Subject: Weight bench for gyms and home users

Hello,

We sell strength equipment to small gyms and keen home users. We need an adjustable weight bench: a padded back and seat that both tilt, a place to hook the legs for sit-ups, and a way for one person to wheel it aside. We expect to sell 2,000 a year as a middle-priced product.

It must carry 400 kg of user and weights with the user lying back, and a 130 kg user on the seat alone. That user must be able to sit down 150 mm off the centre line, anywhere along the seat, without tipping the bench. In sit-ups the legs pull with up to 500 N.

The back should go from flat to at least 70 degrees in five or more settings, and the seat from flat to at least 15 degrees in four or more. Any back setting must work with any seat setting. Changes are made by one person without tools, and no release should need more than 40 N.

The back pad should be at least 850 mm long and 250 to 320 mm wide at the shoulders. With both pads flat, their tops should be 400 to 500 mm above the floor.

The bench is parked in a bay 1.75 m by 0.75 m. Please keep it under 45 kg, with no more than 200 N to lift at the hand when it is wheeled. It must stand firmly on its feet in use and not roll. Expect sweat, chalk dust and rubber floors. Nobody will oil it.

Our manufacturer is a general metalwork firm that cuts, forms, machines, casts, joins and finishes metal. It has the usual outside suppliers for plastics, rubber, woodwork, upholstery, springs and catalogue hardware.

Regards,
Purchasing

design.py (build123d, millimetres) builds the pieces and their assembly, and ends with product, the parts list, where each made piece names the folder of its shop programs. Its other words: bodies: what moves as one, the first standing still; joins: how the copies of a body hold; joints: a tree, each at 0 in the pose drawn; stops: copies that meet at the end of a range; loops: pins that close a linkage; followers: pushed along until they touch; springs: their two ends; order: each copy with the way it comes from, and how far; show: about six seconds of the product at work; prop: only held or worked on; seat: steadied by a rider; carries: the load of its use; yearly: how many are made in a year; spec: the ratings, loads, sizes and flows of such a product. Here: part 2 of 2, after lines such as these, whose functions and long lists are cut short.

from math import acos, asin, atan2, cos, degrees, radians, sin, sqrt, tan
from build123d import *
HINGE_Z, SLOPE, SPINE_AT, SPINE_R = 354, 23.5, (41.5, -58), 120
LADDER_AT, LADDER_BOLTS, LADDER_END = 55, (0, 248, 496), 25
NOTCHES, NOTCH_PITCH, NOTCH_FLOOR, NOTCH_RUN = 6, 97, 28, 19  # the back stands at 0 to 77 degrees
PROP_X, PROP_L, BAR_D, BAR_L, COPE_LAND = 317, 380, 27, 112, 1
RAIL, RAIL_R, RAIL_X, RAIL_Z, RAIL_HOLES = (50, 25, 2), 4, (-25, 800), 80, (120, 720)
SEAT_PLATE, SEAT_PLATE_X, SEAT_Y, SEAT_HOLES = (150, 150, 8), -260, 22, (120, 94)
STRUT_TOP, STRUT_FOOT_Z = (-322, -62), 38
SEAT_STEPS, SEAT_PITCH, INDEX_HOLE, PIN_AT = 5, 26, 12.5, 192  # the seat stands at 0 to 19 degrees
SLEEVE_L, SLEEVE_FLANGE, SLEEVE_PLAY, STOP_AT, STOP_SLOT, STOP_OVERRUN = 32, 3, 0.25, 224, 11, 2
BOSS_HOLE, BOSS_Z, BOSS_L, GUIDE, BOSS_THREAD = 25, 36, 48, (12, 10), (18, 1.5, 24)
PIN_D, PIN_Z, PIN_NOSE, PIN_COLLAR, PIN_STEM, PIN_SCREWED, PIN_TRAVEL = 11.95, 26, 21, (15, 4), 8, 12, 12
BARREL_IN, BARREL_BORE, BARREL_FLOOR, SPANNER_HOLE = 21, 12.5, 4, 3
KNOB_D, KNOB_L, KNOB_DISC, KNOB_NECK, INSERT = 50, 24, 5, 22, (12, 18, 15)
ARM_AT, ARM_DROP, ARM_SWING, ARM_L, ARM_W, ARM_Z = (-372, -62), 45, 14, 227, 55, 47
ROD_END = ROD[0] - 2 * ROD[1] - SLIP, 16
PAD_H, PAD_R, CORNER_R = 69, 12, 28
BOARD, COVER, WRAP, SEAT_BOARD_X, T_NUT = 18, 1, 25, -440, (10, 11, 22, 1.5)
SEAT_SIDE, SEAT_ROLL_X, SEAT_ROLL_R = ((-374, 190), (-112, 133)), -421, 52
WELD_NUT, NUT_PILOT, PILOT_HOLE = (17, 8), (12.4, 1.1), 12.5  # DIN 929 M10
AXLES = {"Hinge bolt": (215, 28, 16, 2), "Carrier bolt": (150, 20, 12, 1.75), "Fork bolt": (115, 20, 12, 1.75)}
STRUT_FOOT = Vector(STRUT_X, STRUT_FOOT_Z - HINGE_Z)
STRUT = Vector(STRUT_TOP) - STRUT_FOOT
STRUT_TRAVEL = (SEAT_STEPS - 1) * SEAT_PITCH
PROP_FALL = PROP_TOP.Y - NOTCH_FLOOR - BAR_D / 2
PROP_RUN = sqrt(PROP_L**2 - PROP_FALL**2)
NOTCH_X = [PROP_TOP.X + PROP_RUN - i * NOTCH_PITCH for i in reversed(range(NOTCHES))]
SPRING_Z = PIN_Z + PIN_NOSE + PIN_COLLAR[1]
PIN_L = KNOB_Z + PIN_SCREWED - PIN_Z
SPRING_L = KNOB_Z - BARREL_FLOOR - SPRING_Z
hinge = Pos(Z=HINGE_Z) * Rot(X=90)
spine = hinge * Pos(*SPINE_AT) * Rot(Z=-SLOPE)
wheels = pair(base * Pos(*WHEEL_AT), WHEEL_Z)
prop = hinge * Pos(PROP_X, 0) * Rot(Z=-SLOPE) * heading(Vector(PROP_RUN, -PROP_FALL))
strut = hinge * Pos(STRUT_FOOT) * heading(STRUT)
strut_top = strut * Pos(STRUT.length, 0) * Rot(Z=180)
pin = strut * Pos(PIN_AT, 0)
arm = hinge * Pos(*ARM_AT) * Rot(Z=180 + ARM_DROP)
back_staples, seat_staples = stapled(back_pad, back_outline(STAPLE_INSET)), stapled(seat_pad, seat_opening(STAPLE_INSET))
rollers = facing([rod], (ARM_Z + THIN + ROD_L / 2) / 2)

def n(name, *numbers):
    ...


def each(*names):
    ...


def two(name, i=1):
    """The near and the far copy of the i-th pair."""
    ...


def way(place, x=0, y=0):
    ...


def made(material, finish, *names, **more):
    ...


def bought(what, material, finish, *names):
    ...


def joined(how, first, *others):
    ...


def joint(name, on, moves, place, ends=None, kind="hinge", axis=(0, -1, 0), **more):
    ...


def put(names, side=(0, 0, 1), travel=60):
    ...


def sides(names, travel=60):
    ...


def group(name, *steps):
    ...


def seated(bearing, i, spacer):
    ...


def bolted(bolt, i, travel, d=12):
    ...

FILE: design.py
def upholstered(pad, t_nuts, skin):
    return group(pad, put(f"{pad} board-1"), put(n("T-nut", *t_nuts)), put(f"{pad} foam-1", (-1, 0, 0) if pad == "Seat" else (0, 0, 1), 400),
                 put(skin, travel=120), put(STAPLED[pad], BELOW, 15), put(f"{pad} backing-1", BELOW))

def propped(notch, lift=0, ahead=0):
    """The back's and the prop's angle with the bar in that notch, or lifted out of it and drawn ahead."""
    bar = Vector(LADDER_AT + NOTCH_X[-1 - notch] - ahead, NOTCH_FLOOR + BAR_D / 2 + lift)
    bar = Vector(SPINE_AT) + bar.rotate(Axis.Z, -SLOPE)
    back = degrees(atan2(bar.Y, bar.X) + acos((PROP_X**2 + bar.length**2 - PROP_L**2) / (2 * PROP_X * bar.length)))
    knee = degrees(acos((PROP_X**2 + PROP_L**2 - bar.length**2) / (2 * PROP_X * PROP_L)))
    return {"back": back, "prop": knee - 180 + SLOPE + degrees(atan2(PROP_FALL, PROP_RUN))}


def raised(start, end):
    """The bar leaves one notch, passes over the teeth and drops into another."""
    return [{"move": pose, "seconds": 0.3} for pose in [*(propped(i, *TOOTH_CLEAR) for i in range(start, end + 1)), propped(end)]]


def pads_meet():
    """The sum of the back's and the seat's angles at which the back pad touches the seat's rear edge."""
    edge = Vector(PAD_R - SEAT_SIDE[1][0], SEAT_Y + COVER + PAD_H - PAD_R)
    return 180 - degrees(asin((RAIL[0] / 2 + COVER + PAD_H + PAD_R) / edge.length) + atan2(edge.Y, edge.X))


def seat_angle(extension):
    a, b = Vector(STRUT_TOP).length, STRUT_FOOT.length
    spread = [acos((a**2 + b**2 - (STRUT.length + e) ** 2) / (2 * a * b)) for e in (0, extension)]
    return degrees(spread[1] - spread[0])


NEAR, FAR, BELOW, FRONT, REAR = (0, -1, 0), (0, 1, 0), (0, 0, -1), (-1, 0, 0), (1, 0, 0)
STEEL, STRONG, PAINT, BLACK = "mild steel S235", "structural steel S355", "light grey paint", "black plastic"
TOOTH_CLEAR, TOP_PATH = (52, 32), [(23, -60), (23, -16), (16, -4), (8, 0), (0, 0)]  # the bar's way over a tooth, and into the top notch
SEAT_ANGLES = [seat_angle(i * SEAT_PITCH) for i in range(SEAT_STEPS)]
STAPLES = n("Staple", *range(1, len(back_staples + seat_staples) + 1))
STAPLED = {"Back": STAPLES[:len(back_staples)], "Seat": STAPLES[len(back_staples):]}


def thread(male, d, start, end, pitch):
    return [{"male": male, "d": d, "pitch": pitch, "from": [0, 0, start], "to": [0, 0, end]}]


product = {
    "name": "Adjustable weight bench",
    "yearly": 2000,
    "pieces": {
        **made(STRONG, PAINT, "Leg", "Beam", "Spine", "Base tube", "Rail", "Outer strut", "Bulkhead", "Cheek", "Crush tube",
               "Base crush tube", "Front foot", "Foot rib", "Ladder", "Carrier plate", "Seat plate", "Roller rod"),
        **made(STEEL, PAINT, "Leg cap", "Saddle", "Clamp plate", "Rear foot", "Wheel lug", "Fork", "Hinge tube", "Pivot tube",
               "Low pivot tube", "Arm plate", "Stop tube", "Cross tube", "Handle"),
        **made(STEEL, PAINT, "Rod end", threads=thread(False, 8, -ROD_END[1], 0, 1.25)),
        **made(STRONG, "chrome", "Inner strut", "Prop stem"),
        **made(STEEL, "chrome", "Plated pivot tube", "Prop tube", "Prop bar"),
        **made(STRONG, "zinc steel", "Spacer", "Low spacer"),
        **made("steel C45", "chrome", "Hinge sleeve", "Prop sleeve"),  # hardened and ground
        **made("free-cutting steel 11SMnPb30", "zinc steel", "Rail bush", "Prop bush"),
        **made(STRONG, PAINT, "Pin boss", threads=thread(False, BOSS_THREAD[0], BOSS_L - BOSS_THREAD[2], BOSS_L, BOSS_THREAD[1])),
        **made("free-cutting steel 11SMnPb30", "zinc steel", "Pin barrel", threads=thread(True, BOSS_THREAD[0], -BARREL_IN, -3, BOSS_THREAD[1])),
        **made("steel C45", "blackened steel", "Plunger", threads=thread(True, 8, PIN_L - PIN_SCREWED, PIN_L, 1.25)),
        **made("spring steel", "blackened steel", "Spring"),
        **made("PA6", BLACK, "Guide sleeve", "Roller cap"),
        **made("PP", BLACK, "Roller core"),
        **made("bakelite", BLACK, "Knob"),
        **made("rubber", "black rubber", "Bumper", "Front sole", "Rear sole"),
        **made("foam", "#2b2b2e plastic", "Roller"),
        **made("foam", "#d9d2b0 plastic", "Back foam", "Seat foam"),
        **made("plywood", "plywood", "Back board", "Seat board"),
        **made("fabric", "#2b2b2e plastic", "Back cover", "Seat cover", "Nose cover", "Back backing", "Seat backing"),  # vinyl-coated cloth
        **bought("ribbed tube plug, flat oval 80 x 40", "TPE", "black rubber", "Oval plug"),
        **bought("ribbed tube plug 50 x 25", "TPE", "black rubber", "Rail plug"),
        **bought("ribbed tube plug, round 45", "TPE", "black rubber", "Round plug"),
        **bought("handle grip for 25 tube, 120 long", "TPE", "black rubber", "Grip"),
        **bought("skate wheel 64 x 24", "PA6", BLACK, "Wheel hub"),
        **bought("skate wheel 64 x 24", "TPU", "black rubber", "Tyre"),
        **bought("skate spacer 8 x 10 with centring flange", "aluminium 6061-T6", "aluminium", "Wheel spacer"),
        **bought("PTFE-lined dry bush 20 x 23 x 15", "steel", "zinc steel", "Dry bush"),
        # Ball bearings are ordered sealed on both sides.
        # Bolts are class 8.8. M16 are tightened to 80 Nm, M12 to 50, the wheel bolts to 15, the rest to 4; but the bumper screw
        # only until it seats, and the nut of the arm's stop bolt until its wave washer is nearly flat.
        **{name: {"bought": f"hexagon bolt M{d} x {length}, plain shank, {screwed} of thread", "material": "bolt steel 23MnB4", "finish": "zinc steel",
                  "threads": thread(True, d, screwed - length, -length, pitch)} for name, (length, screwed, d, pitch) in AXLES.items()},
        **{name: {"bought": size} for name, size in {
            "Friction washer": "NYLON M12", "Wave washer": "DIN137 M12",
            "Ladder bolt": "ISO4017 M12x110", "Base bolt": "ISO4017 M12x110",
            "Back bolt": "ISO4017 M8x70", "Seat bolt": "ISO4017 M8x25", "Wheel bolt": "ISO4017 M8x45", "Stop screw": "ISO4017 M10x20",
            "Bumper screw": "ISO10642 M10x25", "Cap screw": "ISO10642 M8x25",
            "Washer M16": "ISO7089 M16", "Lock nut M16": "ISO10511 M16",
            "Washer M12": "ISO7089 M12", "Washer M8": "ISO7089 M8", "Lock nut M12": "ISO7040 M12", "Lock nut M8": "ISO7040 M8",
            "Pivot bearing inner": "BEARING 6001", "Pivot bearing outer": "BEARING 6001",
            "Wheel bearing inner": "BEARING 608", "Wheel bearing outer": "BEARING 608"}.items()},

        **{name: {"bought": size, "material": "steel", "finish": "zinc steel", **more} for name, size, more in [
            ("Staple", "upholstery staple 13 x 10", {}), ("Pivot shim", "shim washer 12 x 17 x 1", {}), ("Wheel shim", "shim washer 8 x 12 x 1", {}), ("Curved washer", "curved washer M12", {}),
            ("Weld nut", "hexagon weld nut M10, unplated", {"finish": PAINT, "threads": thread(False, 10, 0, WELD_NUT[1], 1.5)}),
            ("Knob insert", "knurled blind insert M8, 12 x 18", {"material": "brass", "finish": "brass", "threads": thread(False, 8, 0, INSERT[2], 1.25)}),
            ("T-nut", "pronged T-nut M8 x 11", {"threads": thread(False, 8, -T_NUT[1], T_NUT[3], 1.25)})]},
    },
    "bodies": {
        "frame": each("Spine"),
        "back": [*each("Back board", "Back foam", "Back cover", "Back backing"), *STAPLED["Back"], *two("Rail"), *two("Hinge bolt"), *two("Lock nut M16"),
                 *each("Hinge sleeve", "Prop sleeve"), *two("Rail bush"), *two("Prop bush"),
                 *[c for name in ("Rail plug", "Washer M16", "Back bolt", "Washer M8", "T-nut") for c in n(name, 1, 2, 3, 4)]],
        "prop": [*each("Prop tube", "Prop stem", "Prop bar"), *two("Dry bush", 2)],
        "seat": [*each("Seat board", "Seat foam", "Seat cover", "Nose cover", "Seat backing", "Seat plate"), *STAPLED["Seat"], *two("Carrier plate"), *two("Carrier bolt"),
                 *two("Lock nut M12"), *two("Spacer"), *n("Pivot shim", 1, 2, 3, 4), *n("Seat bolt", 1, 2, 3, 4),
                 *[c for name in ("Pivot bearing inner", "Washer M12") for c in n(name, 1, 2, 3, 4)],
                 *[c for name in ("Washer M8", "T-nut") for c in n(name, 5, 6, 7, 8)]],
        "outer strut": [*each("Outer strut", "Fork", "Pin boss", "Pin barrel", "Spring", "Weld nut", "Stop screw", "Guide sleeve", "Low spacer", "Fork bolt"),
                        "Lock nut M12-3", *two("Washer M12", 3), *two("Pivot shim", 3), *two("Pivot bearing inner", 3)],
        "inner strut": [*each("Inner strut", "Plated pivot tube"), *two("Pivot bearing outer")],
        "pin": each("Plunger", "Knob", "Knob insert"),
        "arm": [*each("Stop tube", "Cross tube", "Handle", "Grip", "Roller rod", "Wave washer"), "Pivot tube-1", "Carrier bolt-3", "Lock nut M12-7", *two("Friction washer"),
                *two("Arm plate"), *two("Rod end"), *two("Round plug"), *two("Roller cap"), *two("Cap screw"), *two("Pivot bearing outer", 2)],
        **{f"roller {i}": [f"Roller-{i}", f"Roller core-{i}"] for i in (1, 2)},
        **{f"wheel {i}": [f"Wheel hub-{i}", f"Tyre-{i}", *two("Wheel bearing outer", i)] for i in (1, 2)},
    },

    "joins": [  # welds are MIG
        *joined("weld", "Leg-1", *each("Leg cap", "Front foot", "Foot rib", "Beam", "Low pivot tube")),
        ["Front foot-1", "Foot rib-1", "weld"],
        *joined("weld", "Bulkhead-1", *each("Beam", "Spine"), *two("Cheek")),
        ["Leg cap-1", "Weld nut-2", "weld"],
        *joined("weld", "Spine-1", "Saddle-1", *two("Cheek"), *n("Crush tube", 1, 2, 3)),
        *joined("weld", "Beam-1", *two("Cheek")),
        *joined("weld", "Hinge tube-1", *two("Cheek")),
        *joined("weld", "Base tube-1", *two("Base crush tube"), *two("Rear foot"), *n("Wheel lug", 1, 2, 3, 4)),
        *joined("weld", "Prop stem-1", *each("Prop tube", "Prop bar")),
        *joined("weld", "Seat plate-1", *two("Carrier plate")),
        *joined("weld", "Outer strut-1", *each("Fork", "Pin boss", "Weld nut")),
        *joined("weld", "Inner strut-1", "Plated pivot tube-1"),
        *[j for side in two("Arm plate") for j in joined("weld", side, "Pivot tube-1", *each("Stop tube", "Cross tube", "Roller rod"))],
        *joined("weld", "Cross tube-1", "Handle-1"),
        *joined("weld", "Roller rod-1", *two("Rod end")),
        *[j for i, tube in enumerate(each("Hinge tube", "Prop tube"), 1) for j in joined("press", tube, *two("Dry bush", i))],
        *[j for i, tube in enumerate(each("Plated pivot tube", "Pivot tube", "Low pivot tube"), 1)
          for j in joined("press", tube, *two("Pivot bearing outer", i))],
        *joined("press", "Base tube-1", *two("Oval plug")),
        *joined("press", "Cross tube-1", *two("Round plug")),
        *joined("press", "Handle-1", "Grip-1"),
        *joined("overmould", "Knob-1", "Knob insert-1"),
        *joined("glue", "Front foot-1", "Front sole-1"),
        *[j for i in (1, 2) for j in [
            *joined("press", f"Rail-{i}", *two("Rail plug", i)), *joined("press", f"Wheel hub-{i}", *two("Wheel bearing outer", i)),
            [f"Roller-{i}", f"Roller core-{i}", "overmould"], [f"Rear sole-{i}", f"Rear foot-{i}", "glue"]]],
        *joined("press", "Back board-1", *n("T-nut", 1, 2, 3, 4)),  # driven in by their prongs
        *joined("press", "Seat board-1", *n("T-nut", 5, 6, 7, 8)),  # likewise
        *[j for pad in ("Back", "Seat") for j in joined("glue", f"{pad} board-1", *each(f"{pad} foam", f"{pad} backing"))],
        ["Nose cover-1", "Seat cover-1", "sew"],
        # every thread without a lock nut is screwed home on threadlocker
        *[[screw, nut, "glue"] for screw, nut in zip(
            [*each("Plunger", "Pin barrel", "Stop screw", "Bumper screw"), *two("Cap screw"), *n("Back bolt", 1, 2, 3, 4), *n("Seat bolt", 1, 2, 3, 4)],
            [*each("Knob insert", "Pin boss"), *two("Weld nut"), *two("Rod end"), *n("T-nut", *range(1, 9))])],
    ],
    "joints": [
        joint("back", "frame", "back", hinge, [0, pads_meet()], holds_by=each("Prop bar", "Ladder")),
        joint("prop", "back", "prop", prop, [-126, 0]),  # as it trails on the ladder; by hand it also folds up between the rails
        joint("seat", "frame", "seat", hinge, [0, seat_angle(STRUT_TRAVEL + STOP_OVERRUN)], axis=FAR, after={"pin": PIN_TRAVEL}, holds_by=each("Plunger", "Inner strut")),
        joint("strut swing", "seat", "inner strut", strut_top, [0, 26]),
        joint("strut slide", "inner strut", "outer strut", pin, [0, STRUT_TRAVEL + STOP_OVERRUN], "slide", way(strut, -1)),
        joint("pin", "outer strut", "pin", pin, [0, PIN_TRAVEL], "slide"),
        joint("arm", "seat", "arm", arm, [0, ARM_SWING], holds_by=each("Friction washer", "Carrier plate")),  # moved by hand; legs and handle pull it against the slots' upper ends
        *[joint(f"roller {i}", "arm", f"roller {i}", place) for i, place in enumerate(rollers, 1)],
        *[joint(f"wheel {i}", "frame", f"wheel {i}", place) for i, place in enumerate(wheels, 1)],
    ],
    "loops": [{"between": ["outer strut", "frame"], "at": strut.position, "axis": NEAR}],
    "followers": [{"joint": "prop", "between": each("Prop bar", "Ladder"), "toward": -1}],
    "stops": [
        {"joint": "back", "at": 0, "between": each("Prop bar", "Ladder")},
        {"joint": "back", "at": pads_meet(), "between": each("Back cover", "Seat cover")},
        {"joint": "seat", "at": 0, "between": each("Seat plate", "Bumper")},
        {"joint": "seat", "at": seat_angle(STRUT_TRAVEL + STOP_OVERRUN), "between": each("Inner strut", "Stop screw")},
        {"joint": "pin", "at": 0, "between": each("Knob", "Pin barrel")},
        {"joint": "pin", "at": PIN_TRAVEL, "between": each("Plunger", "Pin barrel")},
        *[{"joint": "arm", "at": end, "between": ["Carrier bolt-3", "Carrier plate-1"]} for end in (0, ARM_SWING)],
    ],
    "springs": [{"copy": "Spring-1", "from": ["pin", (pin * Pos(Z=SPRING_Z)).position], "to": ["outer strut", (pin * Pos(Z=SPRING_Z + SPRING_L)).position]}],
    "order": [  # shims are stuck on with grease; knob and rollers are moulded on their inserts, and the covers stretched on
        group("frame", put("Spine-1"), put(n("Crush tube", 1, 2, 3), NEAR, 100), put("Bulkhead-1", way(spine, -1)), put("Saddle-1", REAR),
              put("Beam-1", FRONT), put("Leg-1", FRONT), group("leg cap", put("Leg cap-1"), put("Weld nut-2", BELOW)), put("@leg cap"),
              put("Front foot-1", BELOW), put("Foot rib-1", REAR), put("Low pivot tube-1", FRONT), *sides(two("Cheek")), put("Hinge tube-1")),
        put("@frame"),
        *sides(two("Dry bush"), 20), put("Hinge sleeve-1", FAR, 130), *seated("Pivot bearing", 3, "Low spacer-1"),
        put("Front sole-1", BELOW), put("Bumper-1"), put("Bumper screw-1"),
        *sides(two("Ladder")), *[step for i in (1, 2, 3) for step in bolted(f"Ladder bolt-{i}", i + 3, 130)],
        *[group(f"wheel {i}", put([f"Wheel hub-{i}", f"Tyre-{i}"]), *seated("Wheel bearing", i, f"Wheel spacer-{i}"), *sides(two("Wheel shim", i))) for i in (1, 2)],
        group("base", put("Base tube-1"), put(two("Base crush tube"), REAR, 100), put(n("Wheel lug", 1, 2, 3, 4), REAR), put(two("Rear foot"), BELOW), put(two("Rear sole"), BELOW), *sides(two("Oval plug")),
              *[step for i in (1, 2) for step in (put(f"@wheel {i}", REAR), *sides(two("Washer M8", i + 4), 10), put(f"Wheel bolt-{i}", NEAR), put(f"Lock nut M8-{i}", FAR, 20))]),
        put("@base", REAR, 100), put("Clamp plate-1", REAR), put(n("Curved washer", 1, 3), FRONT), put(n("Curved washer", 2, 4), REAR),
        put(two("Base bolt"), FRONT, 110), put(n("Lock nut M12", 8, 9), REAR),
        group("inner strut", put("Inner strut-1"), put("Plated pivot tube-1", way(strut, 1)), *seated("Pivot bearing", 1, "Spacer-1"), *sides(two("Pivot shim", 1))),
        group("pull pin", put("Plunger-1"), put("Spring-1", NEAR), put("Pin barrel-1", NEAR),
              group("knob", put("Knob insert-1"), put("Knob-1", NEAR)), put("@knob", NEAR)),
        group("strut", put("Outer strut-1"), put("Fork-1", way(strut, -1)), put("Pin boss-1", NEAR), put("Weld nut-1", way(strut, 0, -1)),
              put("Guide sleeve-1", way(strut, 1)), put("@inner strut", way(strut, 1), 200), put("Stop screw-1", way(strut, 0, -1)), put("@pull pin", NEAR, 70)),
        *sides(two("Pivot shim", 3)), put("@strut", FRONT, 100), *bolted("Fork bolt-1", 3, 130),
        group("carrier", put("Seat plate-1"), put(two("Carrier plate"), BELOW)),
        put("@carrier", travel=250), *bolted("Carrier bolt-1", 1, 160),
        group("prop", put("Prop stem-1"), put("Prop tube-1", way(prop, -1)), put("Prop bar-1", way(prop, 1)), *sides(two("Dry bush", 2), 20), put("Prop sleeve-1", FAR, 140)),
        put("@prop", travel=100),
        *[group(f"rail {i}", put(f"Rail-{i}"), put(f"Rail plug-{2 * i - 1}", REAR), put(f"Rail plug-{2 * i}", FRONT), put([f"Rail bush-{i}", f"Prop bush-{i}"], side))
          for i, side in ((1, FAR), (2, NEAR))],
        *sides(["@rail 1", "@rail 2"]), *bolted("Hinge bolt-1", 1, 225, 16), *bolted("Hinge bolt-2", 2, 225, 16),
        *[group(f"roller {i}", put(f"Roller core-{i}"), put(f"Roller-{i}", NEAR, 200)) for i in (1, 2)],
        group("arm", put("Cross tube-1"), put("Handle-1", way(arm, 0, -1)), *sides(two("Arm plate")), put("Stop tube-1", NEAR, 130), put("Pivot tube-1", NEAR, 130),
              put("Roller rod-1", NEAR, 300), *sides(two("Rod end")),
              *seated("Pivot bearing", 2, "Spacer-2"), *sides(two("Pivot shim", 2)), *sides(two("Round plug")), put("Grip-1", way(arm, 1), 130)),
        put("@arm", way(arm, 0, -1), 150), *bolted("Carrier bolt-2", 2, 160),
        *sides(two("Friction washer"), 10), put("Carrier bolt-3", NEAR, 160), put("Wave washer-1", FAR, 25), put("Lock nut M12-7", FAR, 25),
        *sides(["@roller 1", "@roller 2"], 200), *sides(two("Roller cap")), *sides(two("Cap screw")),
        group("seat cover", put("Seat cover-1"), put("Nose cover-1", BELOW)),
        upholstered("Seat", (5, 6, 7, 8), "@seat cover"), put("@Seat"), put(n("Washer M8", 5, 6, 7, 8), BELOW, 5), put(n("Seat bolt", 1, 2, 3, 4), BELOW, 28),
        upholstered("Back", (1, 2, 3, 4), "Back cover-1"), put("@Back"), put(n("Washer M8", 1, 2, 3, 4), BELOW, 5), put(n("Back bolt", 1, 2, 3, 4), BELOW, 75),
    ],
    "show": [
        *raised(0, 2),
        {"move": {**propped(2), "pin": PIN_TRAVEL}, "seconds": 0.4},
        {"move": {**propped(2), "seat": SEAT_ANGLES[-1]}, "seconds": 1},
        {"move": {**propped(2), "pin": 0}, "seconds": 0.3},
        *raised(2, 4)[:-1],
        *[{"move": propped(5, *at), "seconds": 0.2} for at in TOP_PATH],
        {"move": {**propped(5), "arm": ARM_SWING, "roller 1": 180, "roller 2": 180}, "seconds": 0.8},
    ],
    "carries": [{"on": each("Back cover", "Seat cover"), "newtons": 4400}, {"on": each("Seat cover"), "newtons": 1500}],
    "spec": {"size": [None, 670, None], "grams": 42300},
}
